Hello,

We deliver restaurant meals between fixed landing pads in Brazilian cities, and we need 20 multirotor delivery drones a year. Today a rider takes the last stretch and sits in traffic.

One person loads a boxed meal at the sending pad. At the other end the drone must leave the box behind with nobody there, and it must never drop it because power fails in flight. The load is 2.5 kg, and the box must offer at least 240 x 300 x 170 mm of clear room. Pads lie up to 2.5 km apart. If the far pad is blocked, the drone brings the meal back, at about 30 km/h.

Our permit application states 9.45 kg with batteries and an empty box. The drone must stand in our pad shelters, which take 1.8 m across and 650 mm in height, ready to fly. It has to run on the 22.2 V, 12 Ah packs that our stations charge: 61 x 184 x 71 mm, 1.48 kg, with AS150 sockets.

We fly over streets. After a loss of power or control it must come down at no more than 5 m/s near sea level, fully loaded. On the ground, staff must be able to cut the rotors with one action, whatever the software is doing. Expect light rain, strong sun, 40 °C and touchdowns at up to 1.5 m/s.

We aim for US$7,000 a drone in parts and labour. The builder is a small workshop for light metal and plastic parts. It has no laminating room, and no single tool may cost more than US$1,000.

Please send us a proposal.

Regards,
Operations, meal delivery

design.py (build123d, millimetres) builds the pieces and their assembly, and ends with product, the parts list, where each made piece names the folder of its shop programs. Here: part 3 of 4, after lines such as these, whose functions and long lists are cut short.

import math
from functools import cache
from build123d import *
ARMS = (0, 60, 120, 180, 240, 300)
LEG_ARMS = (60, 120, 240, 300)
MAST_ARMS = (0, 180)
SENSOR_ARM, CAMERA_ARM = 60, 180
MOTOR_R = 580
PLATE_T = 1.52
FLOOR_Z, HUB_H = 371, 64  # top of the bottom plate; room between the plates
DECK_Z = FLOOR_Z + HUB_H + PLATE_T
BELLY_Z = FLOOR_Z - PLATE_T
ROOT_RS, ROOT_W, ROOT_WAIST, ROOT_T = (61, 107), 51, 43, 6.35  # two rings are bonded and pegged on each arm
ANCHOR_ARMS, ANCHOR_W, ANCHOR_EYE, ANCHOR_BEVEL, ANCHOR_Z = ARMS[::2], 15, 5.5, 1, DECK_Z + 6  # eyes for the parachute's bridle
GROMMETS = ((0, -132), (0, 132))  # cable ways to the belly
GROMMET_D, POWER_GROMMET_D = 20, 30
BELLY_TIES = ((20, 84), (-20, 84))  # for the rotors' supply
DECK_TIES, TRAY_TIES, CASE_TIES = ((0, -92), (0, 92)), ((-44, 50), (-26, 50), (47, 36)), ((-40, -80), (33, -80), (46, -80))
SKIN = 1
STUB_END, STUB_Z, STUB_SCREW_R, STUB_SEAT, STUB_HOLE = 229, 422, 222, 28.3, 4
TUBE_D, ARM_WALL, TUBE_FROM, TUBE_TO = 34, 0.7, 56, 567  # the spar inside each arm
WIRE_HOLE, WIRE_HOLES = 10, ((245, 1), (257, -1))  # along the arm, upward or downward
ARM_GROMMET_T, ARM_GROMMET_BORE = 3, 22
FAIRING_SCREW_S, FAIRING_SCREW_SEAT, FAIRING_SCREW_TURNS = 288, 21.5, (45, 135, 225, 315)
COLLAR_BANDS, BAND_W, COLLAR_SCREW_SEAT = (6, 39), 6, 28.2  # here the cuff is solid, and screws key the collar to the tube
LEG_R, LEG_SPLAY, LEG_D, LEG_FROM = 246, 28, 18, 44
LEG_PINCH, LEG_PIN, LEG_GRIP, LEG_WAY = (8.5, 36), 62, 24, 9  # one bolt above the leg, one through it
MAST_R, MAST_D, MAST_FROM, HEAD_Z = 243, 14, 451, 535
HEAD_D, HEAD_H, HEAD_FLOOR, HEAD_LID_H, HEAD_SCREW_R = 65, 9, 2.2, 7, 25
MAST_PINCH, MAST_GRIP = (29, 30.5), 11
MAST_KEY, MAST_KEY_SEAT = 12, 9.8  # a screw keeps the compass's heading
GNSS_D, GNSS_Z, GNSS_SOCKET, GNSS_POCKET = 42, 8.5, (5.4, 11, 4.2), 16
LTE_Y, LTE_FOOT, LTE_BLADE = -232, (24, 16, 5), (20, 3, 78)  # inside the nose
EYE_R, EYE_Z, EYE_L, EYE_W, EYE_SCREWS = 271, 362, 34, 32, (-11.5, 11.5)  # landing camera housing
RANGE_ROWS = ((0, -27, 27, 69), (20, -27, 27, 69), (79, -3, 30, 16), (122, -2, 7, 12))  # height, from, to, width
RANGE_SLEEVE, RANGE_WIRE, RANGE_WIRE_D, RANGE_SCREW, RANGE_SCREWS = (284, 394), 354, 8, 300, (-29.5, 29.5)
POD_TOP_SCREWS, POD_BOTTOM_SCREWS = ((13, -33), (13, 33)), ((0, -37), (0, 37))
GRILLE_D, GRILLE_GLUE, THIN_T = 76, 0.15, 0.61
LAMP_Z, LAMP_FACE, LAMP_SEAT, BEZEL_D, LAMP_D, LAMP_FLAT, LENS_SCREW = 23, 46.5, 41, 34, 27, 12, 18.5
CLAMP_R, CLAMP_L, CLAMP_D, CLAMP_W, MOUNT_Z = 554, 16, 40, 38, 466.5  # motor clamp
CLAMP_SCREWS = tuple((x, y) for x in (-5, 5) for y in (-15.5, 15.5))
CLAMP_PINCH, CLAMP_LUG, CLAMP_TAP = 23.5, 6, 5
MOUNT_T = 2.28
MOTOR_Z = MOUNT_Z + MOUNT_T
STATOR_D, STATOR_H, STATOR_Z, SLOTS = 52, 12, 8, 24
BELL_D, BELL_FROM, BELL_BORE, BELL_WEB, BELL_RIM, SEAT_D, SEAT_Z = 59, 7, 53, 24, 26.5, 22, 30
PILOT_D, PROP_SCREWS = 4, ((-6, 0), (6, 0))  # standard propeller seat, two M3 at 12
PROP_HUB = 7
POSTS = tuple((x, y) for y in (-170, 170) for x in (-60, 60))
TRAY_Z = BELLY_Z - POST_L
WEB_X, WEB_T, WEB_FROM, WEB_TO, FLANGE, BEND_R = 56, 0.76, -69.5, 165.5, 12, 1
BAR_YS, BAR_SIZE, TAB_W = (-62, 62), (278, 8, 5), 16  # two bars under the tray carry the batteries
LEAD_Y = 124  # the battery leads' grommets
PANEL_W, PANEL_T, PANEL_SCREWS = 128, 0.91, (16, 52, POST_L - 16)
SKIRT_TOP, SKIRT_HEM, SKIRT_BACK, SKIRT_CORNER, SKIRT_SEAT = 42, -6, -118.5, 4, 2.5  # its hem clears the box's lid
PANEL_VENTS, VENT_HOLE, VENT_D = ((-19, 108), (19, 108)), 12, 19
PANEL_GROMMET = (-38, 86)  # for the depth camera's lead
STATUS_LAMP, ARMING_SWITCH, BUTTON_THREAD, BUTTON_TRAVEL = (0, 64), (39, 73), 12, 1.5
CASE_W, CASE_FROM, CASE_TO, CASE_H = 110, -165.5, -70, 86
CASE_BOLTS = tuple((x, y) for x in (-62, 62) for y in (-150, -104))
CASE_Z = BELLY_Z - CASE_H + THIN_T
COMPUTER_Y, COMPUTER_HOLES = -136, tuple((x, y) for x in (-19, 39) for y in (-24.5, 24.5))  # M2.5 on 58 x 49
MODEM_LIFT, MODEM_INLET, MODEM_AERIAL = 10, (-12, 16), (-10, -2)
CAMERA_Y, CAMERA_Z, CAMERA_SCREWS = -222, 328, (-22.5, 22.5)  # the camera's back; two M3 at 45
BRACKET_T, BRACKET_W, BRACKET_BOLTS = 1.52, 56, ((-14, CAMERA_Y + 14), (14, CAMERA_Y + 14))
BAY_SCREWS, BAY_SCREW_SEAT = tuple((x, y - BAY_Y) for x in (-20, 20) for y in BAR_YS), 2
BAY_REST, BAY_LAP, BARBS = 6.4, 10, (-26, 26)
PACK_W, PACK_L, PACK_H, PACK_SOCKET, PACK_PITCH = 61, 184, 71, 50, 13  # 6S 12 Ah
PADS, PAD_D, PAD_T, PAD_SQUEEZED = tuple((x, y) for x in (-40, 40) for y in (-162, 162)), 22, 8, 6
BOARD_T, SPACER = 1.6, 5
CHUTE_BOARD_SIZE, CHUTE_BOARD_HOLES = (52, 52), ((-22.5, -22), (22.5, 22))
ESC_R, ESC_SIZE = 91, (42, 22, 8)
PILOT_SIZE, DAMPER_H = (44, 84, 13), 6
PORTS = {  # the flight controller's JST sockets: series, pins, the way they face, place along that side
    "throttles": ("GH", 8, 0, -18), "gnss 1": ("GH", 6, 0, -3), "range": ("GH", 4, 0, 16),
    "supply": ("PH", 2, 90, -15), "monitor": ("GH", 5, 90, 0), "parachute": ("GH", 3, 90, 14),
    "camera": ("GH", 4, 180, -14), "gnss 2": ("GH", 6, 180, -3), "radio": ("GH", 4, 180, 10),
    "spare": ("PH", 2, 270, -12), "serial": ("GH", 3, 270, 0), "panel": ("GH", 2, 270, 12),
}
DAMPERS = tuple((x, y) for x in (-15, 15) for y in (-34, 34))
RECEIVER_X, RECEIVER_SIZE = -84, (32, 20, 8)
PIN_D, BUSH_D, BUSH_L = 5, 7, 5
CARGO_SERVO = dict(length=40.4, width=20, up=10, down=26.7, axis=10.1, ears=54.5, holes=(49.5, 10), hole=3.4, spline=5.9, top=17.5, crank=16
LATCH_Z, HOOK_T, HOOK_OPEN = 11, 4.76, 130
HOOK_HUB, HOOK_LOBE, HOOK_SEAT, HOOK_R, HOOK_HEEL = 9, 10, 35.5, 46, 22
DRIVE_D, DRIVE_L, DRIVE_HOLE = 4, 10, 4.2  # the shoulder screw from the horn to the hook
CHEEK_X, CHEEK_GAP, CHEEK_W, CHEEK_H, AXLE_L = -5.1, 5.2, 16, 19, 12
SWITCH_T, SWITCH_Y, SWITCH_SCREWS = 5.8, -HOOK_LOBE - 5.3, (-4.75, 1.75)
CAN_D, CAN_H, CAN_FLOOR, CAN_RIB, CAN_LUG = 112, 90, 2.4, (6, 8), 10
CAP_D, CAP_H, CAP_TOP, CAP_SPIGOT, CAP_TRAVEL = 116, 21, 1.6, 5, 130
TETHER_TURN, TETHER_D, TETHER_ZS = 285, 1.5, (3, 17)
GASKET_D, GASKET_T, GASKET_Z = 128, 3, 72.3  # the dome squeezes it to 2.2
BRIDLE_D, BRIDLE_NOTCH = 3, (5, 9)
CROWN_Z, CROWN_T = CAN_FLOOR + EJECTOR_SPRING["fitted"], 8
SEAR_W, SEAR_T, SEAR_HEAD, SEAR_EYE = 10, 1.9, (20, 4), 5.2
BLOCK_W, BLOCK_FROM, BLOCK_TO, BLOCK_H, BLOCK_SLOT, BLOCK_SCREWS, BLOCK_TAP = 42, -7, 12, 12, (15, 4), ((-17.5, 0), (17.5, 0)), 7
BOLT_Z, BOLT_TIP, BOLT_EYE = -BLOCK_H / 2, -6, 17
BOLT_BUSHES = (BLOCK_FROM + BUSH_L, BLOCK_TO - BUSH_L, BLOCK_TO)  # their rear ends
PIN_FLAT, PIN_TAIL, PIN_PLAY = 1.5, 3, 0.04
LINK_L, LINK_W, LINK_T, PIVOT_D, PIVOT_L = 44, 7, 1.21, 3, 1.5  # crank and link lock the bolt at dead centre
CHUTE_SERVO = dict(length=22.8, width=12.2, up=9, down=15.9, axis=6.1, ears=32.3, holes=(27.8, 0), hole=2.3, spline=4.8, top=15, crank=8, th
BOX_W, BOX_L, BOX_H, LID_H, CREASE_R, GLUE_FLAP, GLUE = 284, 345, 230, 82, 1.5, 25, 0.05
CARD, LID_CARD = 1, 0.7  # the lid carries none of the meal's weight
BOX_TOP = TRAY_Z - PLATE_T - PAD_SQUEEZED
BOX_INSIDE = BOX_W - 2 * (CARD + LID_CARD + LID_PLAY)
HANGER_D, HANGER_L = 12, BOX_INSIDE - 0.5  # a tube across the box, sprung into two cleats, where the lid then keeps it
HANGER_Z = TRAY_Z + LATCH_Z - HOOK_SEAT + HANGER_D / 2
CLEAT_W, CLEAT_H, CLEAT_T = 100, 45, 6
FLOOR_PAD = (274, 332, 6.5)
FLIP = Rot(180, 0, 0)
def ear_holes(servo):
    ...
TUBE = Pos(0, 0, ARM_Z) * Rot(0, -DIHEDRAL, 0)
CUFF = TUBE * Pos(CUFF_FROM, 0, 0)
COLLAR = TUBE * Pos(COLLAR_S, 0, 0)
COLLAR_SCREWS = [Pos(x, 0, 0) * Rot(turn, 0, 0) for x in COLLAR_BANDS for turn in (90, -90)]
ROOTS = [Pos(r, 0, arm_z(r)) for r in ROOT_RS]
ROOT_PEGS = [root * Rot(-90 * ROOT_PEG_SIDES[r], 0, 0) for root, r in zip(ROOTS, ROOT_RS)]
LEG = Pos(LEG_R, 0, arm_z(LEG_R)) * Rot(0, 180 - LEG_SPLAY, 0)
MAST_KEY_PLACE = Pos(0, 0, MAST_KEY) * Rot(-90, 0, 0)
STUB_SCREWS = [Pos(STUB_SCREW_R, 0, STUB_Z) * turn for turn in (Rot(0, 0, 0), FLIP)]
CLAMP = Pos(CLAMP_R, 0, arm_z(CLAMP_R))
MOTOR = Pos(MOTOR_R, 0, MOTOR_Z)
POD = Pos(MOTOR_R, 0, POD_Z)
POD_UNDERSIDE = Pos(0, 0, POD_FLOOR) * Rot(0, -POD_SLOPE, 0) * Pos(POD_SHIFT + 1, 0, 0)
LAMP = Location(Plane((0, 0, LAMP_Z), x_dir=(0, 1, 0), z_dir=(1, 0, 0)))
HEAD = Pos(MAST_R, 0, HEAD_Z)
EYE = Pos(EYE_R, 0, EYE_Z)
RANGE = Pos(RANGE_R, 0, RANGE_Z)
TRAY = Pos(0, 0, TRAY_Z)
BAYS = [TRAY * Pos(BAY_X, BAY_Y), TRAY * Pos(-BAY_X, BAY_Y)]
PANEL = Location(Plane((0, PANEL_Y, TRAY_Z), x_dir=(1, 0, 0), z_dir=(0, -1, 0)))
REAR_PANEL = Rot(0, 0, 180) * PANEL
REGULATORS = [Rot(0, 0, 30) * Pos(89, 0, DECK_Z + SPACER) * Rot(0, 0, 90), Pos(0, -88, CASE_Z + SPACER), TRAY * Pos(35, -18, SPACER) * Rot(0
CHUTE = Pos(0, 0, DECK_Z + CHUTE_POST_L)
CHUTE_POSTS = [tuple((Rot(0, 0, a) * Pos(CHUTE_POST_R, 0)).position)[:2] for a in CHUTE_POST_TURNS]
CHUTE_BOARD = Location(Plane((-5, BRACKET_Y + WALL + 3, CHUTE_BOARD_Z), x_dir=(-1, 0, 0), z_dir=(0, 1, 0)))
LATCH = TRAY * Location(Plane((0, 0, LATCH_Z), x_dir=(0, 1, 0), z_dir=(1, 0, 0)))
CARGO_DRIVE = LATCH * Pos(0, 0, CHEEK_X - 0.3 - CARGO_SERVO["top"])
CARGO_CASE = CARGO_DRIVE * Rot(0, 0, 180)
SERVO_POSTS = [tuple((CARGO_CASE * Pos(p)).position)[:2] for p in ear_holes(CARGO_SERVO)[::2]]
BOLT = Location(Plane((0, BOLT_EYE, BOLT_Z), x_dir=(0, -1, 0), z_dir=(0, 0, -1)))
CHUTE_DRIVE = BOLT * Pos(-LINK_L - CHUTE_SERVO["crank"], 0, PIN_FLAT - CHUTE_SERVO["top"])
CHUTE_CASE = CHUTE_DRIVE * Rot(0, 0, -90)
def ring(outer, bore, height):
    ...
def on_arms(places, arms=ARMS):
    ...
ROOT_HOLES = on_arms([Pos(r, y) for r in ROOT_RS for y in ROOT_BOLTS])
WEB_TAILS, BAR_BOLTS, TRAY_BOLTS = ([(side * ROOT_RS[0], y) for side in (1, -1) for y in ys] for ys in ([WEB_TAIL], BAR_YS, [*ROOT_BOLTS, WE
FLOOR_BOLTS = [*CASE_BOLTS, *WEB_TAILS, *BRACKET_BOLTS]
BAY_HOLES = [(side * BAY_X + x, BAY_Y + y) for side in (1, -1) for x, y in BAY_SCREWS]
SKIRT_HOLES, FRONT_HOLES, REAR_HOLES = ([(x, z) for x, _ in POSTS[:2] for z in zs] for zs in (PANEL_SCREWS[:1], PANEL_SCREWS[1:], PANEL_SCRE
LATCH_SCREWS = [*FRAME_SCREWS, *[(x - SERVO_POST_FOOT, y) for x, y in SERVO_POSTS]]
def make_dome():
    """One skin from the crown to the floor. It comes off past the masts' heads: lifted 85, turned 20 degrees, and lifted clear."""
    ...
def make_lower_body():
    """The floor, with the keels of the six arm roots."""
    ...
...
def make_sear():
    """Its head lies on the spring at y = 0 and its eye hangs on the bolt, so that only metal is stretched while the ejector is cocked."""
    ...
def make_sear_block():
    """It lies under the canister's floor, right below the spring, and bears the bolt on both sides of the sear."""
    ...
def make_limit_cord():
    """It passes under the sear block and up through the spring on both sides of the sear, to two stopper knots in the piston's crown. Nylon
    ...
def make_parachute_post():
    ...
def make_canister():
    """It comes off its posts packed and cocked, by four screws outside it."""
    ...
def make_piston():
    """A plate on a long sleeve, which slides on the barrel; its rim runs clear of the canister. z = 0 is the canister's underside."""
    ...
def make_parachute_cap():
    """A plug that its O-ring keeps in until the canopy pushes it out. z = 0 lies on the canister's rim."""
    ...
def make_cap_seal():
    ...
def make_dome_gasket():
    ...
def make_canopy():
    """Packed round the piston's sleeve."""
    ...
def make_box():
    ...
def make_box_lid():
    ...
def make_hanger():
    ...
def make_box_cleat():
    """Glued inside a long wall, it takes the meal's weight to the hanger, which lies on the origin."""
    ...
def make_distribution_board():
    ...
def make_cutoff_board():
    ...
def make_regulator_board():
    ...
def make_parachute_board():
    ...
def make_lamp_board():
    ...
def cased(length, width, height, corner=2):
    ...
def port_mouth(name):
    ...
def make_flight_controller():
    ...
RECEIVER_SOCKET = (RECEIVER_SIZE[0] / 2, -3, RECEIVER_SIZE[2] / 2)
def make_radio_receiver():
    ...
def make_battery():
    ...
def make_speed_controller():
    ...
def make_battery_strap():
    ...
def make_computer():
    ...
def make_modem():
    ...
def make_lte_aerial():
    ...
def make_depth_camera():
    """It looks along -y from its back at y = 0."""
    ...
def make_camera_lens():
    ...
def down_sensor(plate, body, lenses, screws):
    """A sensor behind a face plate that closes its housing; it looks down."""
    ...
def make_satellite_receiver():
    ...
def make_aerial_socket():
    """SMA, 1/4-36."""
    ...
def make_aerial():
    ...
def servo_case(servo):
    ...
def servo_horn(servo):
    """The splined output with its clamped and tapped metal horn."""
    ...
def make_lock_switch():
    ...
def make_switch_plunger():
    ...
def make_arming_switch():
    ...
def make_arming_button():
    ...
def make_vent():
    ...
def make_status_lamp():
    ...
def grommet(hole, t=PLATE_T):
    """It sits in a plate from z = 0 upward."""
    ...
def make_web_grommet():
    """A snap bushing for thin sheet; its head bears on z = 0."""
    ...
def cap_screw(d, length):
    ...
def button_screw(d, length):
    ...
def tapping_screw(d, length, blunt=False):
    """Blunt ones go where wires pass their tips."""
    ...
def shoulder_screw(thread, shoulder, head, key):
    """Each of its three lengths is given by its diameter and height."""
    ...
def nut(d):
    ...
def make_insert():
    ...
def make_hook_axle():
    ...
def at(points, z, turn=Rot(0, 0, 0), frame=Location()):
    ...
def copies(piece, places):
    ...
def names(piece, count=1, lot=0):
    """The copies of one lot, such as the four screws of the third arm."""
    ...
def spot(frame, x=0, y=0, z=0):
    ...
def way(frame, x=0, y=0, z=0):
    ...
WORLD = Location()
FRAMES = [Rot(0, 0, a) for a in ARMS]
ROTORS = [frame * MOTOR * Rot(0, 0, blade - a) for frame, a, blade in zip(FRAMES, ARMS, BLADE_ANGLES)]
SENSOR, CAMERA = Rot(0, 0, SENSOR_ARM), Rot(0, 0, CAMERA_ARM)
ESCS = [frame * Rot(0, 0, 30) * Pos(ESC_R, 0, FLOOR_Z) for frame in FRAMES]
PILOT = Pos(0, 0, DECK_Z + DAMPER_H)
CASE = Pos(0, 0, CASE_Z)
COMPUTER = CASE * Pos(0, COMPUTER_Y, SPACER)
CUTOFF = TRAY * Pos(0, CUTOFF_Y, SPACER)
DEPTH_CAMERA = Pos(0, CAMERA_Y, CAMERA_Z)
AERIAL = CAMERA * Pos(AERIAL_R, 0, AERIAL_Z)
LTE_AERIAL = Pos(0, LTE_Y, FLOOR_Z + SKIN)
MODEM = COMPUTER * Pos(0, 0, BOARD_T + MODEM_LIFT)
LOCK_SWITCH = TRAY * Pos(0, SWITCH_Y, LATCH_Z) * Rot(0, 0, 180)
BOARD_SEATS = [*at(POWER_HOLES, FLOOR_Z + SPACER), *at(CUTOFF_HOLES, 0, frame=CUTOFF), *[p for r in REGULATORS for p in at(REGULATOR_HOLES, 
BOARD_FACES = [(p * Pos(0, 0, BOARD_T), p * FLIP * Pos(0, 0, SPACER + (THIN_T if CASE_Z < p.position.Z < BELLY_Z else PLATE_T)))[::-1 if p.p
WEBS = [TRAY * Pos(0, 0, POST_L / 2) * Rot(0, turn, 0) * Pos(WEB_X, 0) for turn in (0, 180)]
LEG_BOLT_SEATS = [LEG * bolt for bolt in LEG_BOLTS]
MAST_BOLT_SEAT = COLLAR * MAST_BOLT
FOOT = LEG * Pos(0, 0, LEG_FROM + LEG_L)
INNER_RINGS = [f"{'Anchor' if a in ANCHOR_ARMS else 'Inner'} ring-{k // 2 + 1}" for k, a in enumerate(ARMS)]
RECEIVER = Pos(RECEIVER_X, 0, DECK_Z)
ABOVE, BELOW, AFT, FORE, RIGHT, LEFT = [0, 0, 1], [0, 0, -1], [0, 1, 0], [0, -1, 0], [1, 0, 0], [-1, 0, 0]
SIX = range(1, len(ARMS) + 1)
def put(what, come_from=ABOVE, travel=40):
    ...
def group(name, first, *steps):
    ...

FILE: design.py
def arm_steps(k):
    """Builds an arm aside, and screws it to the bottom plate by its own four screws."""
    n, frame, a = k + 1, FRAMES[k], ARMS[k]
    out, back, radial = way(frame * TUBE, 1), way(frame * TUBE, -1), way(frame, 1)
    collar = f"Leg collar-{LEG_ARMS.index(a) + 1}" if a in LEG_ARMS else "Camera collar-1" if a == CAMERA_ARM else "Mast collar-1"
    inserts, grommets = names("Insert", 2, k), names("Arm grommet", 2, k)

    def driven(screw, places, on=WORLD):
        return [put(copy, way(frame * on * place, z=1)) for copy, place in zip(names(screw, len(places), k), places)]

    return [
        group(f"cuff {n}", f"Arm cuff-{n}", put(inserts[0]), put(inserts[1], BELOW)),
        group(f"lamp {n}", f"Pod top-{n}", put(f"Lamp board-{n}", radial), put(f"Lens-{n}", radial), put(f"Lens screw-{n}", radial)),
        group(f"arm {n}", f"Arm tube-{n}", put(f"@cuff {n}", back, 360), put(collar, out, 360), *driven("Collar screw", COLLAR_SCREWS, COLLAR),
              put(f"Arm fairing-{n}", out, 320), *driven("Fairing screw", FAIRING_SCREWS, FAIRING),
              put(f"Outer ring-{n}", back, 80), put(INNER_RINGS[k], back), *driven("Root peg", ROOT_PEGS), put(grommets[0], back), put(grommets[1], out),
              put(f"Motor clamp-{n}", out), put(f"Motor peg-{n}"), put(f"Pinch screw-{n}"), put(f"Motor plate-{n}"), put(names("Mount screw", 4, k)),
              put([f"Motor base-{n}", f"Stator-{n}", f"Motor bell-{n}"]), put(names("Motor screw", 4, k), BELOW, 60),
              put(f"@lamp {n}", ABOVE, 80), put(names("Pod top screw", 2, k), BELOW, 70)),
        put(f"@arm {n}", ABOVE, 150),
        put(names("Root screw", 4, k), BELOW, 20),
    ]


def leg_steps(k):
    leg, sensor = Rot(0, 0, LEG_ARMS[k]) * LEG, LEG_ARMS[k] == SENSOR_ARM
    down = way(leg, z=1)
    finder = [put("Range housing-1", down, 220), put("Housing screw-1", way(leg, -1)), put("Range finder-1", BELOW), put(names("Sensor screw", 2), BELOW, 20)]
    return [put("Sensor leg-1" if sensor else f"Leg-{k}", down, 70), put(names("Leg nut", 2, k), way(leg, y=1)), put(names("Leg bolt", 2, k), way(leg, y=-1), 50),
            *(finder if sensor else []), put("Red foot-1" if sensor else f"Foot-{k}", down)]


def mast_steps(k):
    n, frame = k + 1, Rot(0, 0, MAST_ARMS[k])
    return [put(f"Mast-{n}"), put(f"Mast screw-{n}", way(frame, y=1)), put(f"Mast bolt-{n}", way(frame, y=-1)), put(f"Mast nut-{n}", way(frame, y=1))]


def pod_steps(k):
    n = k + 1
    return [put(f"Pod bottom-{n}", way(FRAMES[k] * TUBE, z=-1), 70), put(names("Pod bottom screw", 2, k), BELOW, 70), put(f"Grille-{n}", way(FRAMES[k] * POD_UNDERSIDE, z=-1))]


def bridle_leg(arm):
    """Braided Dyneema of 9 kN, from the canopy's swivel over the canister's rim and down its outside, spliced in a chafe sleeve into an anchor ring's eye."""
    frame, r, eye = Rot(0, 0, arm), (CAN_D + BRIDLE_D) / 2 + 0.1, ROOT_RS[0]
    notch = CAN_H - BRIDLE_NOTCH[1] + BRIDLE_D / 2 + 0.4
    stations = [(CHUTE, r, notch - 4, 0, -1), (CHUTE, r, 0, 0, -1), (WORLD, eye - 6, ANCHOR_Z + 6, 0, -1), (WORLD, eye, ANCHOR_Z, 1, 0), (WORLD, eye + 6, ANCHOR_Z + 6, 0, 1), (CHUTE, r + 1, -2, -0.3, 1)]
    return {"d": BRIDLE_D, "finish": "dark grey plastic", "through": [["canopy", spot(frame * CHUTE, r - 7, 0, notch), way(frame, 1)],
                                                                     *[["airframe", spot(frame * on, x, 0, z), way(frame, u, 0, w)] for on, x, z, u, w in stations]]}


def cap_tether():
    """Threaded out and in through the cap's wall, and tied to the canopy's crown."""
    frame, r, (low, high) = CHUTE * Rot(0, 0, TETHER_TURN) * Pos(0, 0, CAN_H), (CAP_D + TETHER_D) / 2, TETHER_ZS
    stations = [(r - 8, low, 1, 0), (r - 1, low, 1, 0), (r, low + 2, 0, 1), (r, high - 2, 0, 1), (r - 1, high, -1, 0), (r - 9, high, -1, 0)]
    return {"d": TETHER_D, "finish": "dark grey plastic", "through": [["cap", spot(frame, x, 0, z), way(frame, u, 0, w)] for x, z, u, w in stations]}


# ---------------------------------------------------------------- Wiring
# VBAT    two 6S packs in parallel, each behind a 125 A fuse, 22.2 V, 76 A in loaded hover (216 A for seconds): Battery 1 and 2, to the cutoff board
# VMOT    VBAT behind the cutoff board's switches: Rotor supply 1 and 2, to the distribution board; Controller 1 to 6, to the 50 A speed controllers.
#         The pod lamps have their own fused 5 V from it, and so show that the rotors are live
# VAUX    VBAT behind three 2 A fuses, never cut: Rear loom, Second supply and Third supply, to the three regulator boards
# +5V     3 A from each regulator. The first feeds the flight controller and its sensors, 1.1 A: First supply; the second the computer with its camera, 1.6 A,
#         and the modem, 1 A; the third the cargo servo, 1.9 A at stall (Cargo loom), and the flight controller's spare inlet (Front loom)
# VCAP    the parachute's own store, 1 F at 8.3 V on its board. VAUX fills it in 70 s (Rear loom); the board measures it, and reports ready only then
# Motors are sensorless and brake through their controllers: Motor 1 to 6, 17 A in hover and 36 A at peak; commands by Throttles and Throttle 1 to 6.
# The flight controller reads GNSS 1 and 2, Range finder, Landing camera and Radio; the Front loom brings it status lamp and computer, and the Rear loom the
# battery monitor, cargo servo and lock switch. VMOT is off until the arming switch is latched in (Arming); that switch or the parachute board cuts it.
def end(copy, by, frame, place, out, row=(0, 1, 0), **more):
    return {"on": copy, "by": by, "at": spot(frame, *place), "out": way(frame, *out), "row": way(frame, *row), **more}


def socket(board, ref, **more):
    return {"board": board, "ref": ref, **more}


def via(frame, *points):
    return [spot(frame, *p) for p in points]


def wires(a, b, size, amps, *nets, first=(1, 1)):
    """Pin to pin; each net is given with its colour."""
    return [[net, f"{a}.{first[0] + k}", f"{b}.{first[1] + k}", f"{size} silicone {colour}", amps] for k, (net, colour) in enumerate(map(str.split, nets))]


def lead(name, after, a, b, route, size, amps, *nets, holds=None, **run):
    return {"name": name, "after": after, "ends": {"a": a, "b": b}, "holds": holds or {}, "runs": [{"via": ["a", *route, "b"], **run}], "wires": wires("a", "b", size, amps, *nets)}


def pilot_port(name, **more):
    series, pins, _, _ = PORTS[name]
    return end("Flight controller-1", f"JST {series} {pins}", PILOT * port_mouth(name), (0, 0, 0), RIGHT, keyed="labels", **more)


def arm_harnesses(k):
    n, frame, hub = k + 1, FRAMES[k], "Distribution board-1"
    wedge, tube, motor = frame * Rot(0, 0, 30) * Pos(0, 0, FLOOR_Z), frame * TUBE, frame * MOTOR
    controller, top = f"Speed controller-{n}", ESC_SIZE[2]

    def dab(y, z):
        return {"mouth": {"by": "glue", "on": f"Arm grommet-{2 * n}", "at": spot(tube, TUBE_TO - ARM_GROMMET_T / 2, y, z), "along": way(tube, 1), "after": f"Motor screw-{4 * n}"}}

    return [
        lead(f"Controller {n}", "Board nut-1", socket(hub, f"J1{n}", keyed="alike"), end(controller, "lead", ESCS[k], (-17, 0, top), ABOVE, (0, -1, 0), pitch=6),
             [66, *via(wedge, (59, 0, 32))], "AWG14", 12.6, "GND black", "VMOT red"),  # XT60: minus at the chamfered end, pin 1
        lead(f"Throttle {n}", "Board nut-1", socket(hub, f"J2{n}", keyed="length"), end(controller, "lead", ESCS[k], (-9, 0, top), ABOVE, pitch=1.2),
             [72, *via(wedge, (40, 0, 24), (58, 0, 28), (78, 0, 22))], "AWG28", 0.01, f"PWM{n} white", "GND black", cover="twisted"),
        lead(f"Motor {n}", f"@arm {n}", end(controller, "bullet", ESCS[k], (16, 0, top), ABOVE, pitch=7, amps=50), end(f"Stator-{n}", "lead", motor, (22, 0, STATOR_Z - 2.5), BELOW, pitch=3),
             [625, *via(wedge, (95, 0, 38), (62, 0, 39), (48, 0, 38)), *via(tube, (40, 9, 0), (TUBE_FROM, 0, 0), (200, 5, -4), (400, 0, -5)), "mouth", 58, *via(motor, (12, 0, -23))],
             "AWG16", 17, f"U{n} blue", f"V{n} yellow", f"W{n} orange", holds=dab(0, -8)),
        lead(f"Lamp {n}", f"@arm {n}", socket(hub, f"J3{n}", keyed="length"), socket(f"Lamp board-{n}", "J1"),
             [550, *via(tube, (TUBE_FROM, -2, -7), (200, -6, -10), (400, -7, -9)), "mouth", 58, *via(motor, (10, -9, -16), (24, -8, -9))], "AWG26", 0.14, "+5V red", "GND black", holds=dab(-9.8, 0), cover="twisted"),
    ]

def sensor_harnesses():
    serial = ("+5V red", "TX>RX yellow", "RX>TX green", "GND black")
    up, down = (s for s, _ in WIRE_HOLES)
    slack = [(s, 9 * (-1) ** k, 7) for k, s in enumerate(range(85, 190, 26))]  # lets a mast be drawn from its collar
    masts = [lead(f"GNSS {n}", f"Mast nut-{n}", pilot_port(f"gnss {n}"), end(f"Satellite receiver-{n}", "JST GH 6", frame * HEAD, (0, 0, GNSS_Z - GNSS_SOCKET[2]), BELOW),
                  [368, *via(frame, (36, -3, 440), (42, -4, 420)), *via(frame * TUBE, (TUBE_FROM, -3, 7), *slack, (up - 18, 0, -3), (up - 3, 0, 4), (up, 0, TUBE_D / 2)), *via(frame * HEAD, (0, 0, -40))],
                  "AWG28", 0.1, *serial[:3], "SCL blue", "SDA white", serial[3], cover="braid") for n, frame in ((1, WORLD), (2, CAMERA))]
    return [
        *masts,
        lead("Range finder", "Sensor screw-1", pilot_port("range", fitted_in_place=True), end("Range finder-1", "lead", SENSOR * RANGE, (6, 0, 16), ABOVE, pitch=1),
             [685, [33, 17, 440], [29, 21, 424], *via(SENSOR * TUBE, (46, 1, 8), (TUBE_FROM, 2, 7), (150, -1, 4), (down - 18, -1, 0)),
              *via(SENSOR * LEG, (0, 0, 21), (1, 0, LEG_FROM), (5, 0, LEG_PIN), (3, 0, RANGE_SCREW), (-1, 0, RANGE_WIRE - 12), (LEG_D / 2, 0, RANGE_WIRE)), *via(SENSOR * RANGE, (11, 0, 42))],
             "AWG28", 0.15, *serial, cover="braid"),
        lead("Landing camera", "Sensor screw-3", pilot_port("camera", fitted_in_place=True), end("Landing camera-1", "lead", CAMERA * EYE, (-9, 0, 9), ABOVE, pitch=1),
             [315, *via(CAMERA, (34, -14, 440), (40, -10, 414)), *via(CAMERA * TUBE, (TUBE_FROM, -7, 1), (150, -7, 0), (down - 14, -2, -3), (down + 1, 0, -TUBE_D / 2), (down + 2, 0, -30))],
             "AWG28", 0.15, *serial, cover="braid"),
        lead("Radio", "Deck screw-1", pilot_port("radio"), end("Radio receiver-1", "JST GH 4", RECEIVER, RECEIVER_SOCKET, RIGHT), [45], "AWG28", 0.1, *serial),
        {"name": "Aerial", "after": "Aerial socket-1", "runs": [["a", 105, "b"]], "cables": [{"kind": "coax", "d": 1.13, "from": "a", "to": "b"}],
         "ends": {"a": end("Radio receiver-1", "U.FL", RECEIVER, (-11, 0, RECEIVER_SIZE[2]), ABOVE, exit=LEFT), "b": end("Aerial socket-1", "lead", AERIAL, (-4, 0, -3.5), LEFT)}},
        {"name": "LTE aerial", "after": "LTE aerial-1", "cables": [{"kind": "coax", "d": 1.13, "from": "a", "to": "b"}],
         "holds": {"floor": {"by": "tape", "on": "Lower body-1", "at": [0, -170, FLOOR_Z + SKIN + 0.6], "along": FORE}},
         "runs": [["a", 135, *via(CASE, (-24, -138, 30), (-8, -137, 60)), [-2, -137, FLOOR_Z], [0, -146, FLOOR_Z + 14], "floor", 56, "b"]],
         "ends": {"a": end("Modem-1", "U.FL", MODEM, (*MODEM_AERIAL, BOARD_T), ABOVE, exit=LEFT), "b": end("LTE aerial-1", "lead", LTE_AERIAL, (0, LTE_FOOT[1] / 2, LTE_FOOT[2] / 2), AFT, RIGHT)}},
        {"name": "Depth camera", "after": "Floor nut-8", "cables": [{"kind": "USB cable", "d": 3.2, "from": "a", "to": "b", "amps": 0.4}],
         "runs": [["a", 66, spot(CASE, -35, -160, 50), spot(PANEL, *PANEL_GROMMET), "b"]],
         "ends": {"a": end("Computer-1", "USB-C", COMPUTER, (-34, -14, BOARD_T + 6), ABOVE, RIGHT, after="Floor nut-4"), "b": end("Depth camera-1", "USB-C", DEPTH_CAMERA, (-36, 0, 0), AFT, ABOVE)}},
    ]


def tie(on, place, z):
    return {"tie": on, "at": [*place, z], "along": AFT}


def supply_harnesses():
    cutoff, hub, pair = "Cutoff board-1", "Distribution board-1", ("+5V red", "GND black")
    return [
        *[lead(f"Battery {n}", f"{cover} battery cover-1", end(f"Battery-{n}", "bullet", BAYS[n - 1], (0, PACK_L / 2, BAY_REST + PACK_SOCKET), AFT, BELOW, pitch=PACK_PITCH, amps=150, mm2=10),
               socket(cutoff, f"J{n}", after="Cutoff board-1"), [77, *via(TRAY, (side * 100, 115, 56)), "web", 65, *via(TRAY, (side * 36, 127, 41))], "AWG8", 38, f"PACK{n} red", "GND black",
               holds={"web": {"by": "glue", "on": f"Web grommet-{n}", "at": spot(TRAY, side * (WEB_X + 4), LEAD_Y, 57), "along": [-side, 0, 0]}}) for n, side, cover in ((1, 1, "Right"), (2, -1, "Left"))],
        *[lead(f"Rotor supply {n}", "@tray", socket(cutoff, f"J3{n}", by="bullet", amps=150, mm2=10, keyed="alike"),
               socket(hub, f"J4{n}", after=hub), [120, [0.8 * x, 90, 316], [x, 114, 342], [x, 102, 361], "belly", 115, [0.7 * x, 50, 355], [0.4 * x, 20, 346], [0.3 * x, 3, 356]], "AWG8", 38, "VMOT red", "GND black",
               holds={"belly": tie("Bottom plate-1", (x, y), BELLY_Z - 6.4)}) for n, (x, y) in enumerate(BELLY_TIES, 1)],
        lead("Throttles", "Deck screw-1", pilot_port("throttles"), socket(hub, "J2", after="Board nut-1"), [80, [34, -18, 440], [26, -10, 418], [29, -3, 398]],
             "AWG26", 0.06, pair[1], *[f"PWM{n} white" for n in SIX]),
        lead("First supply", "Deck screw-1", socket("Regulator board-1", "J2", keyed="alike"), pilot_port("supply"), [110, [78, 32, 466], [55, 52, 460], [22, 58, 450]], "AWG24", 1.1, *pair, cover="twisted"),
        lead("Second supply", "@tray", socket(cutoff, "J5", keyed="alike"), socket("Regulator board-2", "J1", after="@avionics"),
             [72, [34, 66, 274], "tray", 138, [48, 16, 256], [48, -12, 278], [40, -50, 290], "case", 65, *via(CASE, (33, -99, 20), (26, -93, 30))], "AWG22", 0.7, "VAUX2>VIN red", "GND black", cover="braid",
             holds={"tray": tie("Tray-1", TRAY_TIES[2], TRAY_Z + 2), "case": tie("Avionics case-1", CASE_TIES[1], CASE_Z + 2)}),
        lead("Third supply", "Board nut-14", socket(cutoff, "J8", keyed="alike"), socket("Regulator board-3", "J1"), [110, [42, 70, 280], [38, 25, 280]], "AWG22", 0.7, "VAUX3>VIN red", "GND black", cover="twisted"),
        lead("Computer supply", "@avionics", socket("Regulator board-2", "J3", keyed="alike"), end("Computer-1", "JST PH 2", COMPUTER, (-34, 18, BOARD_T + 6), ABOVE, RIGHT), [44, spot(CASE, -27, -104, 26)], "AWG24", 1.6, *pair),
        lead("Modem supply", "@avionics", socket("Regulator board-2", "J2", keyed="alike"), end("Modem-1", "JST PH 2", MODEM, (*MODEM_INLET, BOARD_T + 6), ABOVE, RIGHT), [70, spot(CASE, -17, -98, 42)], "AWG24", 1, *pair),
        lead("Arming", "Panel screw-1", end("Arming switch-1", "solder", PANEL, (*ARMING_SWITCH, PANEL_T - 23), BELOW, RIGHT, pitch=5, after="Switch nut-1"), socket(cutoff, "J10"),
             [135, *via(CASE, (34, -128, 42), (0, -114, 62), (-42, -112, 62)), "wall", 66, spot(CASE, -46, -102, 9), "case", 62, "web", 92, [-46, 24, 268], "tray", 55, [-42, 66, 268]],
             "AWG26", 0.01, "ARM white", "GND black", cover="braid",
             holds={"wall": {"by": "tape", "on": "Avionics case-1", "at": spot(CASE, 2.4 - CASE_W / 2, -112, 45), "along": BELOW}, "case": tie("Avionics case-1", CASE_TIES[0], CASE_Z + 2),
                    "web": {"by": "tape", "on": "Belly web-2", "at": [1.8 - WEB_X, -22, CASE_Z + 2], "along": AFT}, "tray": tie("Tray-1", TRAY_TIES[0], TRAY_Z + 2)}),
    ]


def looms():
    (_, front), (_, rear) = GROMMETS
    cutoff = "Cutoff board-1"
    return [
        {"name": "Front loom", "after": "Panel screw-1",
         "ends": {**{port: pilot_port(port) for port in ("spare", "serial", "panel")},
                  "regulator": socket("Regulator board-3", "J3", keyed="alike"), "computer": end("Computer-1", "JST GH 3", COMPUTER, (-34, 4, BOARD_T + 4), ABOVE, RIGHT),
                  "lamp": end("Status lamp-1", "solder", PANEL, (*STATUS_LAMP, -5), BELOW, RIGHT, pitch=2.5, after="Status lamp-1")},
         "holds": {"deck": tie("Top plate-1", DECK_TIES[0], DECK_Z + 2.5), "fork": {"at": spot(CASE, 0, front, 58), "along": ABOVE}, "case": tie("Avionics case-1", CASE_TIES[2], CASE_Z + 2)},
         "runs": [["spare", 54, "deck"], ["serial", 50, "deck"], ["panel", 54, "deck"], {"via": ["deck", 133, [0, front + 8, 432], [0, front, FLOOR_Z], "fork"], "cover": "braid"},
                  ["fork", 60, spot(CASE, 0, -142, 32), "lamp"], ["fork", 65, *via(CASE, (-12, -132, 40), (-30, -131, 28)), "computer"],
                  ["fork", 105, *via(CASE, (12, -126, 40), (46, -110, 22), (47, -96, 5)), "case", 62, spot(CASE, 40, -48, 0), "regulator"]],
         "wires": [*wires("regulator", "spare", "AWG24", 1.1, "+5V red", "GND black"), *wires("serial", "computer", "AWG28", 0.01, "TX>RX yellow", "RX>TX green", "GND black"),
                   *wires("panel", "lamp", "AWG28", 0.02, "READY green", "GND black")]},
        {"name": "Cargo loom", "after": "Board nut-14",
         "ends": {"regulator": socket("Regulator board-3", "J2", keyed="alike"), "signals": socket(cutoff, "J9"),
                  "servo": end("Cargo servo-1", "lead", CARGO_CASE, (CARGO_SERVO["axis"], 0, -22), RIGHT, pitch=1.4), "lock": end("Lock switch-1", "solder", LOCK_SWITCH, (-4, 6.75, 0), AFT, RIGHT, pitch=5)},
         "holds": {"fork": {"at": spot(TRAY, -15, -46, 16), "along": LEFT}, "tray": tie("Tray-1", TRAY_TIES[1], TRAY_Z + 1.5)},
         "runs": [["servo", 60, spot(TRAY, -40, -38, 13), "fork"], ["fork", 37, spot(TRAY, 0, -40, 13), "lock"], ["fork", 65, *via(TRAY, (8, -46, 24), (22, -42, 30)), "regulator"],
                  ["fork", 130, *via(TRAY, (-28, -32, 26), (-26, 30, 28)), "tray", 60, spot(TRAY, -33, 70, 28), "signals"]],
         "wires": [*wires("regulator", "servo", "AWG24", 1.9, "+5V red", "GND brown", first=(1, 2)), *wires("signals", "servo", "AWG26", 0.01, "LATCH orange"),
                   *wires("signals", "lock", "AWG28", 0.01, "LOCKED blue", "GND black", first=(2, 1))]},
        {"name": "Rear loom", "after": "Canister screw-1",
         "ends": {"supply": socket(cutoff, "J4", keyed="alike"), "monitor": socket(cutoff, "J6"), "cut": socket(cutoff, "J7"), "regulator": socket("Regulator board-1", "J1"),
                  "pilot": pilot_port("monitor", after="@tray"), "parachute": socket("Parachute board-1", "J3")},
         "holds": {"lower fork": {"at": [0, rear + 8, 300], "along": ABOVE}, "upper fork": {"at": [0, rear, 405], "along": ABOVE}, "deck": {**tie("Top plate-1", DECK_TIES[1], DECK_Z + 2), "after": "@tray"}},
         "runs": [["supply", 46, "lower fork"], ["monitor", 46, "lower fork"], ["cut", 50, "lower fork"], {"via": ["lower fork", 110, [0, rear, FLOOR_Z], "upper fork"], "cover": "braid"},
                  ["upper fork", 65, [0, rear - 10, 434], "deck"], ["deck", 50, "pilot"], ["deck", 100, [12, 74, 442], [42, 72, 462], [58, 67, 467], "regulator"],
                  ["upper fork", 100, [-6, rear + 6, 440], [-6, rear - 2, 472], "parachute"]],
         "wires": [*wires("supply", "regulator", "AWG22", 0.7, "VAUX1>VIN red", "GND black"),
                   *wires("monitor", "pilot", "AWG28", 0.01, "CURRENT blue", "VOLTAGE yellow", "GND black", "LATCH orange", "LOCKED white"),
                   *wires("parachute", "cut", "AWG28", 0.01, "CUT orange", "GND>CUT_RETURN brown"), *wires("parachute", "cut", "AWG26", 0.2, "VAUX1 red", "GND black", first=(3, 3))]},
    ]


def parachute_harnesses():
    board = "Parachute board-1"
    return [
        lead("Parachute servo", "Pivot screw-1", end("Parachute servo-1", "lead", CHUTE * CHUTE_CASE, (0, -CHUTE_SERVO["width"] / 2, -10), FORE, LEFT, pitch=1.2), socket(board, "J2"),
             [90, *via(CHUTE, (0, 86, 8), (2, 93, -5), (6, 115, -8), (7, 126, 0))], "AWG26", 1.3, "BOLT orange", "VSERVO red", "GND brown"),
        lead("Parachute link", "Canister screw-1", pilot_port("parachute", after="@tray"), socket(board, "J4"),
             [125, [-16, 75, 449], [-19, 118, 452], [-19, 128, 468]], "AWG28", 0.01, "TX>RX yellow", "RX>TX green", "GND black", cover="twisted"),
    ]


def harnesses():
    return [*[harness for k in range(len(ARMS)) for harness in arm_harnesses(k)], *sensor_harnesses(), *supply_harnesses(), *looms(), *parachute_harnesses()]


if __name__ == "__main__":
    foot, bush = make_foot(), ring(BUSH_D, PIN_D, BUSH_L)
    assembly = Compound(children=[
        Pos(0, 0, BELLY_Z) * make_bottom_plate(),  # Bottom plate-1
        Pos(0, 0, FLOOR_Z + HUB_H) * make_top_plate(),  # Top plate-1
        Pos(0, 0, FLOOR_Z) * make_dome(),  # Dome-1
        Pos(0, 0, FLOOR_Z) * make_lower_body(),  # Lower body-1
        *copies(make_anchor_ring(), on_arms(ROOTS[:1], ANCHOR_ARMS)),  # Anchor ring
        *copies(make_inner_ring(), on_arms(ROOTS[:1], ARMS[1::2])),  # Inner ring
        *copies(make_outer_ring(), on_arms(ROOTS[1:])),  # Outer ring
        *copies(button_screw(3, 6), on_arms([p * Pos(0, 0, ROOT_WAIST / 2) for p in ROOT_PEGS])),  # Root peg
        *copies(button_screw(3, 8), [p * Pos(0, 0, BELLY_Z - WEB_T * (k % 12 < 2)) * FLIP for k, p in enumerate(ROOT_HOLES)]),  # Root screw
        *copies(button_screw(3, 8), [p * Pos(0, 0, DECK_Z) for p in ROOT_HOLES]),  # Deck screw
        *copies(button_screw(3, 10), at(FLOOR_BOLTS, FLOOR_Z + SKIN)),  # Floor bolt
        *copies(nut(3), [*at(CASE_BOLTS, BELLY_Z - THIN_T, FLIP), *at(WEB_TAILS, BELLY_Z - WEB_T, FLIP), *at(BRACKET_BOLTS, BELLY_Z - BRACKET_T, FLIP)]),  # Floor nut
        *copies(grommet(GROMMET_D), at(GROMMETS, BELLY_Z)),  # Cable grommet
        Pos(0, 0, BELLY_Z) * grommet(POWER_GROMMET_D),  # Power grommet-1
        *copies(button_screw(3, 6), on_arms([p * Pos(0, 0, STUB_SEAT + 0.15) for p in STUB_SCREWS])),  # Shell screw
        *copies(make_arm_tube(), on_arms([TUBE * Pos(TUBE_FROM, 0)])),  # Arm tube
        *copies(make_arm_grommet(), on_arms([TUBE * Pos(s, 0) * Rot(0, 90, 0) for s in (TUBE_FROM, TUBE_TO - ARM_GROMMET_T)])),  # Arm grommet
        *copies(make_arm_cuff(), on_arms([CUFF])),  # Arm cuff
        *copies(make_arm_fairing(), on_arms([FAIRING])),  # Arm fairing
        *copies(tapping_screw(2.9, 6.5, blunt=True), on_arms([FAIRING * p * Pos(0, 0, FAIRING_SCREW_SEAT) for p in FAIRING_SCREWS])),  # Fairing screw
        *copies(make_insert(), on_arms([p * Pos(0, 0, STUB_SEAT - SKIN - 0.2) for p in STUB_SCREWS])),  # Insert
        *copies(make_leg_collar(), on_arms([COLLAR], LEG_ARMS)),  # Leg collar
        COLLAR * make_mast_collar(),  # Mast collar-1
        CAMERA * COLLAR * make_camera_collar(),  # Camera collar-1
        *copies(tapping_screw(2.9, 13, blunt=True), on_arms([COLLAR * p * Pos(0, 0, COLLAR_SCREW_SEAT) for p in COLLAR_SCREWS])),  # Collar screw
        *copies(make_leg(), on_arms([LEG * Pos(0, 0, LEG_FROM)], LEG_ARMS[1:])),  # Leg
        SENSOR * LEG * Pos(0, 0, LEG_FROM) * make_sensor_leg(),  # Sensor leg-1
        *copies(button_screw(4, 30), on_arms([p * Pos(0, 0, LEG_GRIP / 2) for p in LEG_BOLT_SEATS], LEG_ARMS)),  # Leg bolt
        *copies(nut(4), on_arms([p * FLIP * Pos(0, 0, LEG_GRIP / 2) for p in LEG_BOLT_SEATS], LEG_ARMS)),  # Leg nut
        *copies(foot, on_arms([FOOT], LEG_ARMS[1:])),  # Foot
        SENSOR * FOOT * foot,  # Red foot-1
        SENSOR * RANGE * make_range_housing(),  # Range housing-1
        SENSOR * LEG * Pos(-LEG_D / 2 - 1.6, 0, RANGE_SCREW) * Rot(0, -90, 0) * tapping_screw(2.9, 4.5, blunt=True),  # Housing screw-1
        SENSOR * RANGE * down_sensor((2 * RANGE_ROWS[0][2], RANGE_ROWS[0][3]), (22, 42, 16), (-10, 10), RANGE_SCREWS),  # Range finder-1
        CAMERA * EYE * down_sensor((EYE_L, EYE_W), (24, 16, 9), (0,), EYE_SCREWS),  # Landing camera-1
        *copies(tapping_screw(2.2, 6.5), [*[SENSOR * RANGE * Pos(0, y, -1.5) * FLIP for y in RANGE_SCREWS], *[CAMERA * EYE * Pos(0, y, -1.5) * FLIP for y in EYE_SCREWS]]),  # Sensor screw
        *copies(make_mast(), on_arms([Pos(MAST_R, 0, MAST_FROM)], MAST_ARMS)),  # Mast
        *copies(tapping_screw(2.2, 4.5, blunt=True), on_arms([Pos(MAST_R, 0, MAST_FROM) * MAST_KEY_PLACE * Pos(0, 0, MAST_KEY_SEAT)], MAST_ARMS)),  # Mast screw
        *copies(button_screw(3, 16), on_arms([MAST_BOLT_SEAT * Pos(0, 0, MAST_GRIP / 2)], MAST_ARMS)),  # Mast bolt
        *copies(nut(3), on_arms([MAST_BOLT_SEAT * FLIP * Pos(0, 0, MAST_GRIP / 2)], MAST_ARMS)),  # Mast nut
        *copies(make_mast_head(), on_arms([HEAD], MAST_ARMS)),  # Mast head
        *copies(make_mast_lid(), on_arms([HEAD * Pos(0, 0, HEAD_H)], MAST_ARMS)),  # Mast lid
        *copies(tapping_screw(2.2, 13), on_arms([HEAD * p * FLIP for p in PolarLocations(HEAD_SCREW_R, 3).locations], MAST_ARMS)),  # Head screw
        *copies(make_satellite_receiver(), on_arms([HEAD * Pos(0, 0, GNSS_Z)], MAST_ARMS)),  # Satellite receiver
        AERIAL * make_aerial_foot(),  # Aerial foot-1
        AERIAL * make_aerial_socket(),  # Aerial socket-1
        AERIAL * make_aerial(),  # Aerial-1
        AERIAL * make_aerial_gasket(),  # Aerial gasket-1
        LTE_AERIAL * make_lte_aerial(),  # LTE aerial-1
        *copies(make_motor_clamp(), on_arms([CLAMP])),  # Motor clamp
        *copies(button_screw(3, 6), on_arms([CLAMP * Pos(0, 0, CLAMP_TOP)])),  # Motor peg
        *copies(cap_screw(3, 12), on_arms([CLAMP * Pos(0, CLAMP_PINCH, CLAMP_LUG)])),  # Pinch screw
        *copies(make_motor_plate(), on_arms([Pos(MOTOR_R, 0, MOUNT_Z)])),  # Motor plate
        *copies(button_screw(3, 6), on_arms([Pos(CLAMP_R + x, y, MOTOR_Z) for x, y in CLAMP_SCREWS])),  # Mount screw
        *copies(make_motor_base(), on_arms([MOTOR])),  # Motor base
        *copies(cap_screw(3, 6), on_arms([MOTOR * p * Pos(0, 0, -MOUNT_T) * FLIP for p in MOTOR_SCREWS])),  # Motor screw
        *copies(make_stator(), on_arms([MOTOR * Pos(0, 0, STATOR_Z)])),  # Stator
        *copies(make_motor_bell(), ROTORS),  # Motor bell
        *copies(make_propeller_ccw(), [r * Pos(0, 0, SEAT_Z) for r in ROTORS[::2]]),  # Propeller CCW
        *copies(make_propeller_cw(), [r * Pos(0, 0, SEAT_Z) for r in ROTORS[1::2]]),  # Propeller CW
        *copies(make_propeller_plate(), [r * Pos(0, 0, SEAT_Z + PROP_HUB) for r in ROTORS]),  # Propeller plate
        *copies(button_screw(3, 14), [p for r in ROTORS for p in at(PROP_SCREWS, SEAT_Z + PROP_HUB + PLATE_T, frame=r)]),  # Propeller screw
        *copies(make_pod_top(), on_arms([POD])),  # Pod top
        *copies(make_pod_bottom(), on_arms([POD])),  # Pod bottom
        *copies(tapping_screw(2.9, 9.5), on_arms(at(POD_TOP_SCREWS, -MOUNT_T, FLIP, MOTOR))),  # Pod top screw
        *copies(tapping_screw(2.9, 13), on_arms(at(POD_BOTTOM_SCREWS, -MOUNT_T - POD_POST_FLOOR, FLIP, MOTOR))),  # Pod bottom screw
        *copies(make_grille(), on_arms([POD * POD_UNDERSIDE * Pos(0, 0, -THIN_T - GRILLE_GLUE)])),  # Grille
        *copies(make_lamp_board(), on_arms([POD * LAMP * Pos(0, 0, LAMP_SEAT)])),  # Lamp board
        *copies(make_lens(), on_arms([POD * LAMP * Pos(0, 0, LAMP_FACE)])),  # Lens
        *copies(tapping_screw(2.2, 6.5), on_arms([POD * LAMP * Pos(0, -LENS_SCREW, LAMP_FACE + LENS_T)])),  # Lens screw
        Pos(0, 0, FLOOR_Z + SPACER) * make_distribution_board(),  # Distribution board-1
        CUTOFF * make_cutoff_board(),  # Cutoff board-1
        *copies(make_regulator_board(), REGULATORS),  # Regulator board
        *copies(ring(6, 3.2, SPACER), [p * FLIP for p in BOARD_SEATS]),  # Board spacer
        *copies(button_screw(3, 14), [head for head, _ in BOARD_FACES]),  # Board screw
        *copies(nut(3), [seat for _, seat in BOARD_FACES]),  # Board nut
        *copies(make_speed_controller(), ESCS),  # Speed controller
        *copies(ring(10, 3, DAMPER_H), at(DAMPERS, DECK_Z)),  # Damper
        PILOT * make_flight_controller(),  # Flight controller-1
        RECEIVER * make_radio_receiver(),  # Radio receiver-1
        CASE * make_avionics_case(),  # Avionics case-1
        COMPUTER * make_computer(),  # Computer-1
        MODEM * make_modem(),  # Modem-1
        *copies(ring(5, 2.7, SPACER), at(COMPUTER_HOLES, -SPACER, frame=COMPUTER)),  # Computer spacer
        *copies(ring(5, 2.7, MODEM_LIFT), at(COMPUTER_HOLES, BOARD_T, frame=COMPUTER)),  # Modem spacer
        *copies(cap_screw(2.5, 25), at(COMPUTER_HOLES, 2 * BOARD_T + MODEM_LIFT, frame=COMPUTER)),  # Computer screw
        *copies(nut(2.5), at(COMPUTER_HOLES, -SPACER - THIN_T, FLIP, COMPUTER)),  # Computer nut
        Pos(0, CAMERA_Y, BELLY_Z) * make_camera_bracket(),  # Camera bracket-1
        DEPTH_CAMERA * make_depth_camera(),  # Depth camera-1
        DEPTH_CAMERA * Pos(-25, -23) * Rot(90, 0, 0) * make_camera_lens(),  # Camera lens-1
        *copies(button_screw(3, 6), [DEPTH_CAMERA * Pos(x, BRACKET_T) * Rot(-90, 0, 0) for x in CAMERA_SCREWS]),  # Camera screw
        *copies(make_belly_post(), at(POSTS, TRAY_Z)),  # Belly post
        *copies(button_screw(4, 10), [*at(POSTS, FLOOR_Z), *at(POSTS, TRAY_Z - PLATE_T, FLIP)]),  # Post screw
        *copies(make_belly_web(), WEBS),  # Belly web
        *copies(button_screw(3, 8), at(BAR_BOLTS, FLOOR_Z)),  # Web bolt
        *copies(nut(3), at(BAR_BOLTS, BELLY_Z - WEB_T, FLIP)),  # Web nut
        *copies(make_web_grommet(), [web * Pos(0, LEAD_Y) * Rot(0, 90, 0) for web in WEBS]),  # Web grommet
        TRAY * Pos(0, 0, -PLATE_T) * make_tray(),  # Tray-1
        *copies(button_screw(3, 8), at(TRAY_BOLTS, TRAY_Z - PLATE_T, FLIP)),  # Tray bolt
        *copies(nut(3), at(TRAY_BOLTS, TRAY_Z + WEB_T)),  # Tray nut
        *copies(make_battery_bar(), at([(0, y) for y in BAR_YS], TRAY_Z - PLATE_T)),  # Battery bar
        *copies(cap_screw(3, 6), at(BAR_BOLTS, TRAY_Z + WEB_T)),  # Bar screw
        *copies(make_box_pad(), at(PADS, TRAY_Z - PLATE_T - PAD_T)),  # Box pad
        PANEL * make_front_panel(),  # Front panel-1
        REAR_PANEL * make_rear_panel(),  # Rear panel-1
        *copies(button_screw(3, 6), [*at(FRONT_HOLES, PANEL_T, frame=PANEL), *at(REAR_HOLES, THIN_T, frame=REAR_PANEL)]),  # Panel screw
        TRAY * make_belly_skirt(),  # Belly skirt-1
        *copies(button_screw(3, 8), at(SKIRT_HOLES, SKIRT_SEAT, frame=PANEL)),  # Skirt screw
        PANEL * Pos(PANEL_GROMMET) * grommet(GROMMET_D, PANEL_T),  # Panel grommet-1
        *copies(make_vent(), at(PANEL_VENTS, PANEL_T, frame=PANEL)),  # Vent
        PANEL * Pos(*STATUS_LAMP, -1) * make_status_lamp(),  # Status lamp-1
        PANEL * Pos(*ARMING_SWITCH, PANEL_T) * make_arming_switch(),  # Arming switch-1
        PANEL * Pos(*ARMING_SWITCH, PANEL_T) * make_arming_button(),  # Arming button-1
        PANEL * Pos(*ARMING_SWITCH) * FLIP * nut(BUTTON_THREAD),  # Switch nut-1
        *copies(make_battery_tray(), BAYS),  # Battery tray
        *copies(button_screw(3, 8), at(BAY_HOLES, TRAY_Z + BAY_SCREW_SEAT)),  # Bay screw
        *copies(make_battery(), [bay * Pos(0, 0, BAY_REST) for bay in BAYS]),  # Battery
        *copies(make_battery_strap(), BAYS),  # Battery strap
        BAYS[0] * make_right_battery_cover(),  # Right battery cover-1
        BAYS[1] * make_left_battery_cover(),  # Left battery cover-1
        TRAY * make_latch_frame(),  # Latch frame-1
        *copies(button_screw(3, 6), at(LATCH_SCREWS, TRAY_Z - PLATE_T, FLIP)),  # Latch screw
        LATCH * Pos(0, 0, -HOOK_T / 2) * make_cargo_hook(),  # Cargo hook-1
        LATCH * Pos(0, 0, CHEEK_X) * make_hook_axle(),  # Hook axle-1
        *copies(bush, [LATCH * Pos(0, 0, -BUSH_L / 2), *at([(0, y) for y in BOLT_BUSHES], BOLT_Z, Rot(90, 0, 0), CHUTE)]),  # Latch bush
        CARGO_DRIVE * Pos(CARGO_SERVO["crank"], 0, CARGO_SERVO["top"]) * shoulder_screw((3, 7), (DRIVE_D, DRIVE_L), (7, 3), 2),  # Drive screw-1
        *copies(make_servo_post(), at(SERVO_POSTS, TRAY_Z)),  # Servo post
        CARGO_CASE * servo_case(CARGO_SERVO),  # Cargo servo-1
        CARGO_DRIVE * servo_horn(CARGO_SERVO),  # Cargo servo horn-1

        *copies(button_screw(3, 8), at(ear_holes(CARGO_SERVO), 2.5, frame=CARGO_CASE)),  # Cargo servo screw
        LOCK_SWITCH * make_lock_switch(),  # Lock switch-1
        TRAY * Pos(0, -HOOK_LOBE, LATCH_Z) * Rot(90, 0, 0) * make_switch_plunger(),  # Switch plunger-1
        *copies(cap_screw(2, 10), [LOCK_SWITCH * Pos(x, 0, SWITCH_T / 2) for x in SWITCH_SCREWS]),  # Switch screw
        *copies(make_parachute_post(), at(CHUTE_POSTS, DECK_Z)),  # Parachute post
        *copies(button_screw(3, 8), at(CHUTE_POSTS, DECK_Z - PLATE_T, FLIP)),  # Parachute post screw
        *copies(button_screw(3, 14), at(CHUTE_POSTS, CAN_RIB[1], frame=CHUTE)),  # Canister screw
        CHUTE * make_canister(),  # Canister-1
        CHUTE * Pos(0, 0, GASKET_Z) * make_dome_gasket(),  # Dome gasket-1
        CHUTE * make_sear_block(),  # Sear block-1
        *copies(button_screw(3, 8), at(BLOCK_SCREWS, CAN_FLOOR, frame=CHUTE)),  # Block screw
        CHUTE * Pos(0, 0, CAN_FLOOR) * make_spring_barrel(),  # Spring barrel-1
        CHUTE * Pos(0, 0, CAN_FLOOR) * make_ejector_spring(),  # Ejector spring-1
        CHUTE * make_piston(),  # Piston-1
        CHUTE * Pos(0, SEAR_T / 2, CROWN_Z) * Rot(90, 0, 0) * make_sear(),  # Sear-1
        CHUTE * make_limit_cord(),  # Limit cord-1
        CHUTE * make_canopy(),  # Canopy-1
        CHUTE * Pos(0, 0, CAN_H) * make_parachute_cap(),  # Parachute cap-1
        CHUTE * Pos(0, 0, CAN_H - CAP_SPIGOT / 2) * make_cap_seal(),  # Cap seal-1
        CHUTE * BOLT * make_parachute_bolt(),  # Parachute bolt-1
        CHUTE * BOLT * Pos(0, 0, PIN_FLAT + 0.1) * make_link(),  # Link-1
        *copies(shoulder_screw((2, 3), (PIVOT_D, PIVOT_L), (5, 1.6), 1.5), at([(0, 0), (-LINK_L, 0)], PIN_FLAT, frame=CHUTE * BOLT)),  # Pivot screw
        CHUTE * CHUTE_CASE * servo_case(CHUTE_SERVO),  # Parachute servo-1
        CHUTE * CHUTE_DRIVE * servo_horn(CHUTE_SERVO),  # Parachute servo horn-1
        CHUTE * CHUTE_BOARD * make_parachute_board(),  # Parachute board-1
        *copies(tapping_screw(2.2, 6.5), [*at(ear_holes(CHUTE_SERVO), 0, FLIP, CHUTE * CHUTE_CASE), *at(CHUTE_BOARD_HOLES, BOARD_T, frame=CHUTE * CHUTE_BOARD)]),  # Parachute screw
        Pos(0, 0, BOX_TOP - BOX_H) * make_box(),  # Box-1
        Pos(0, 0, BOX_TOP) * FLIP * make_box_lid(),  # Box lid-1
        Pos(-HANGER_L / 2, 0, HANGER_Z) * Rot(0, 90, 0) * make_hanger(),  # Hanger-1
        *copies(make_box_cleat(), on_arms([Pos(0, 0, HANGER_Z) * Plane.YZ.offset(BOX_INSIDE / 2 - CLEAT_T).location], (0, 180))),  # Box cleat
        Pos(0, 0, BOX_TOP - BOX_H + CARD) * cased(*FLOOR_PAD),  # Floor pad-1
    ])

    def made(finish, material, *pieces):
        return {name: {"folder": name.lower().replace(" ", "_"), "material": material, "finish": finish} for name in pieces}

    def standard(size, *pieces, finish="blackened steel"):
        return {name: {"bought": size, "finish": finish} for name in pieces}

    def unit(what, finish, material, grams, **more):
        return {"bought": what, "finish": finish, "material": material, "grams": grams, **more}

    def tapped(d, pitch, start, end, male=False):
        return {"male": male, "d": d, "pitch": pitch, "from": start, "to": end}

    def horn(name, servo, pitch, grams):
        return unit(name, "aluminium", "aluminium", grams, threads=[tapped(servo["thread"], pitch, *[[servo["crank"], 0, servo["top"] - z] for z in (0, 3)])])

    CARGO_SERVO_NAME = "hobby servo standard 60 g, digital, metal gears and horn, 5 V 1.9 A, 180 deg, 2.8 N m"
    CHUTE_SERVO_NAME = "hobby servo micro 20 g, digital, metal gears and horn, 7.4 to 8.4 V, 0.8 N m"
    MOTOR_NAME = "brushless outrunner motor 5212, 340 KV, shaft 4, balanced, 22.2 V 36 A peak"
    BUTTON_NAME = "aluminium arming and stop button M12 x 0.75, latching, sealed, 36 V 2 A"
    SWITCH_NAME = "subminiature microswitch 12.8 x 6.5 x 5.8, 1 A 125 V"
    DEPTH_CAMERA_NAME = "stereo depth camera 90 x 25 x 25, USB-C, 5 V 2 W"
    PROPELLERS = [f"Propeller {'CW' if k % 2 else 'CCW'}-{k // 2 + 1}" for k in range(len(ARMS))]
    LEGS, FEET = ["Sensor leg-1", *names("Leg", 3)], ["Red foot-1", *names("Foot", 3)]
    product = {
        "name": "Six-rotor food delivery drone",
        "yearly": 20,
        "pieces": {
            **made("white plastic", "ASA", "Dome", "Lower body", "Pod top", "Pod bottom", "Aerial foot", "Arm cuff"),
            **made("white paint", "resin", "Arm fairing"),
            **made("clear", "PETG", "Lens"),
            **made("black plastic", "resin", "Mast head", "Mast lid"),
            **made("black plastic", "ASA", "Mast collar", "Camera collar", "Range housing", "Belly skirt", "Battery tray", "Right battery cover", "Left battery cover", "Piston"),
            **made("dark grey plastic", "ASA", "Canister"),
            **made("#f2b414 plastic", "ASA", "Parachute cap"),
            **made("plywood", "plywood", "Box cleat"),
            **made("black anodised", "aluminium 7075-T6", "Bottom plate", "Top plate", "Tray", "Motor plate", "Propeller plate", "Link", "Arm tube", "Leg", "Sensor leg"),
            **made("black anodised", "aluminium 6061-T6", "Inner ring", "Anchor ring", "Outer ring", "Motor clamp", "Leg collar", "Mast", "Belly post", "Battery bar", "Cargo hook"),
            **made("aluminium", "aluminium 6061-T6", "Latch frame", "Servo post", "Parachute post", "Sear block", "Spring barrel", "Hanger"),
            **made("black anodised", "aluminium 5052-H32", "Belly web", "Front panel", "Rear panel", "Camera bracket", "Grille"),
            **made("aluminium", "aluminium 5052-H32", "Avionics case"),
            **made("stainless steel", "stainless steel 303", "Parachute bolt"),
            **made("bronze", "phosphor bronze", "Sear"),
            **made("zinc steel", "spring steel", "Ejector spring"),
            **made("black rubber", "rubber EPDM", "Foot", "Arm grommet"),
            "Red foot": {"folder": "foot", "material": "rubber EPDM", "finish": "#c8202c plastic"},
            **made("dark grey foam", "foam", "Box pad", "Dome gasket", "Aerial gasket"),
            **made("#96583a card", "card", "Box", "Box lid"),
            **made("green", "FR4", "Distribution board", "Cutoff board", "Regulator board", "Parachute board"),
            **made("white", "FR4", "Lamp board"),
            # Every machine screw that has no lock nut is set with medium threadlocker
            **standard("ISO7380 M3x6", "Shell screw", "Mount screw", "Camera screw", "Panel screw", "Latch screw", "Root peg", "Motor peg"),
            **standard("ISO7380 M3x8", "Root screw", "Deck screw", "Web bolt", "Tray bolt", "Skirt screw", "Bay screw", "Cargo servo screw", "Parachute post screw", "Block screw"),
            **standard("ISO7380 M3x10", "Floor bolt"),
            **standard("ISO7380 M3x14", "Propeller screw", "Board screw", "Canister screw"),
            **standard("ISO7380 M3x16", "Mast bolt"),
            **standard("ISO7380 M4x10", "Post screw"),
            **standard("ISO7380 M4x30", "Leg bolt"),
            **standard("ISO4762 M2x10", "Switch screw"),
            **standard("ISO4762 M2.5x25", "Computer screw"),
            **standard("ISO4762 M3x6", "Motor screw", "Bar screw"),
            **standard("ISO4762 M3x12", "Pinch screw"),
            **standard("TAPPING 2.2x4.5", "Mast screw"),  # blunt, form F
            **standard("TAPPING 2.2x6.5", "Sensor screw", "Lens screw", "Parachute screw"),
            **standard("TAPPING 2.2x13", "Head screw"),
            **standard("TAPPING 2.9x4.5", "Housing screw"),  # blunt, form F
            **standard("TAPPING 2.9x6.5", "Fairing screw"),  # blunt, form F
            **standard("TAPPING 2.9x9.5", "Pod top screw"),
            **standard("TAPPING 2.9x13", "Pod bottom screw"),
            **standard("TAPPING 2.9x13", "Collar screw"),  # blunt, form F
            **standard("ISO4032 M2.5", "Computer nut", finish="stainless steel"),
            **standard("ISO10511 M3", "Floor nut", "Web nut", "Mast nut", "Board nut", "Tray nut", finish="stainless steel"),
            **standard("ISO10511 M4", "Leg nut"),
            **standard("INSERT M3x4", "Insert", finish="brass"),
            **standard("ISO2338 5x12", "Hook axle", finish="stainless steel"),
            **standard("ORING 107x1.5", "Cap seal", finish="black rubber"),
            "Drive screw": unit("shoulder screw 4 x 10, M3, 12.9", "blackened steel", "steel", 2.2, threads=[tapped(3, 0.5, [0, 0, 0], [0, 0, -7], True)]),
            "Pivot screw": unit("shoulder screw M2, shoulder 3 x 1.5", "stainless steel", "stainless steel", 0.4, threads=[tapped(2, 0.4, [0, 0, 0], [0, 0, -3], True)]),
            "Latch bush": unit("wrapped composite bush 5 x 7 x 5", "bronze", "steel, bronze and PTFE", 0.7),
            "Board spacer": unit("round spacer M3 x 5, bore 3.2, outside 6, nylon", "white plastic", "nylon", 0.1),
            "Computer spacer": unit("round spacer M2.5 x 5, bore 2.7, outside 5, nylon", "white plastic", "nylon", 0.1),
            "Modem spacer": unit("round spacer M2.5 x 10, bore 2.7, outside 5, nylon", "white plastic", "nylon", 0.2),
            "Cable grommet": unit("rubber grommet for a 20 mm hole, 20 x 15, 1.5 mm panel", "black rubber", "rubber", 1.9, flexible=True),
            "Power grommet": unit("rubber grommet for a 30 mm hole, 30 x 25, 1.5 mm panel", "black rubber", "rubber", 3, flexible=True),
            "Panel grommet": unit("rubber grommet for a 20 mm hole, 20 x 15, 1 mm panel", "black rubber", "rubber", 1.8, flexible=True),
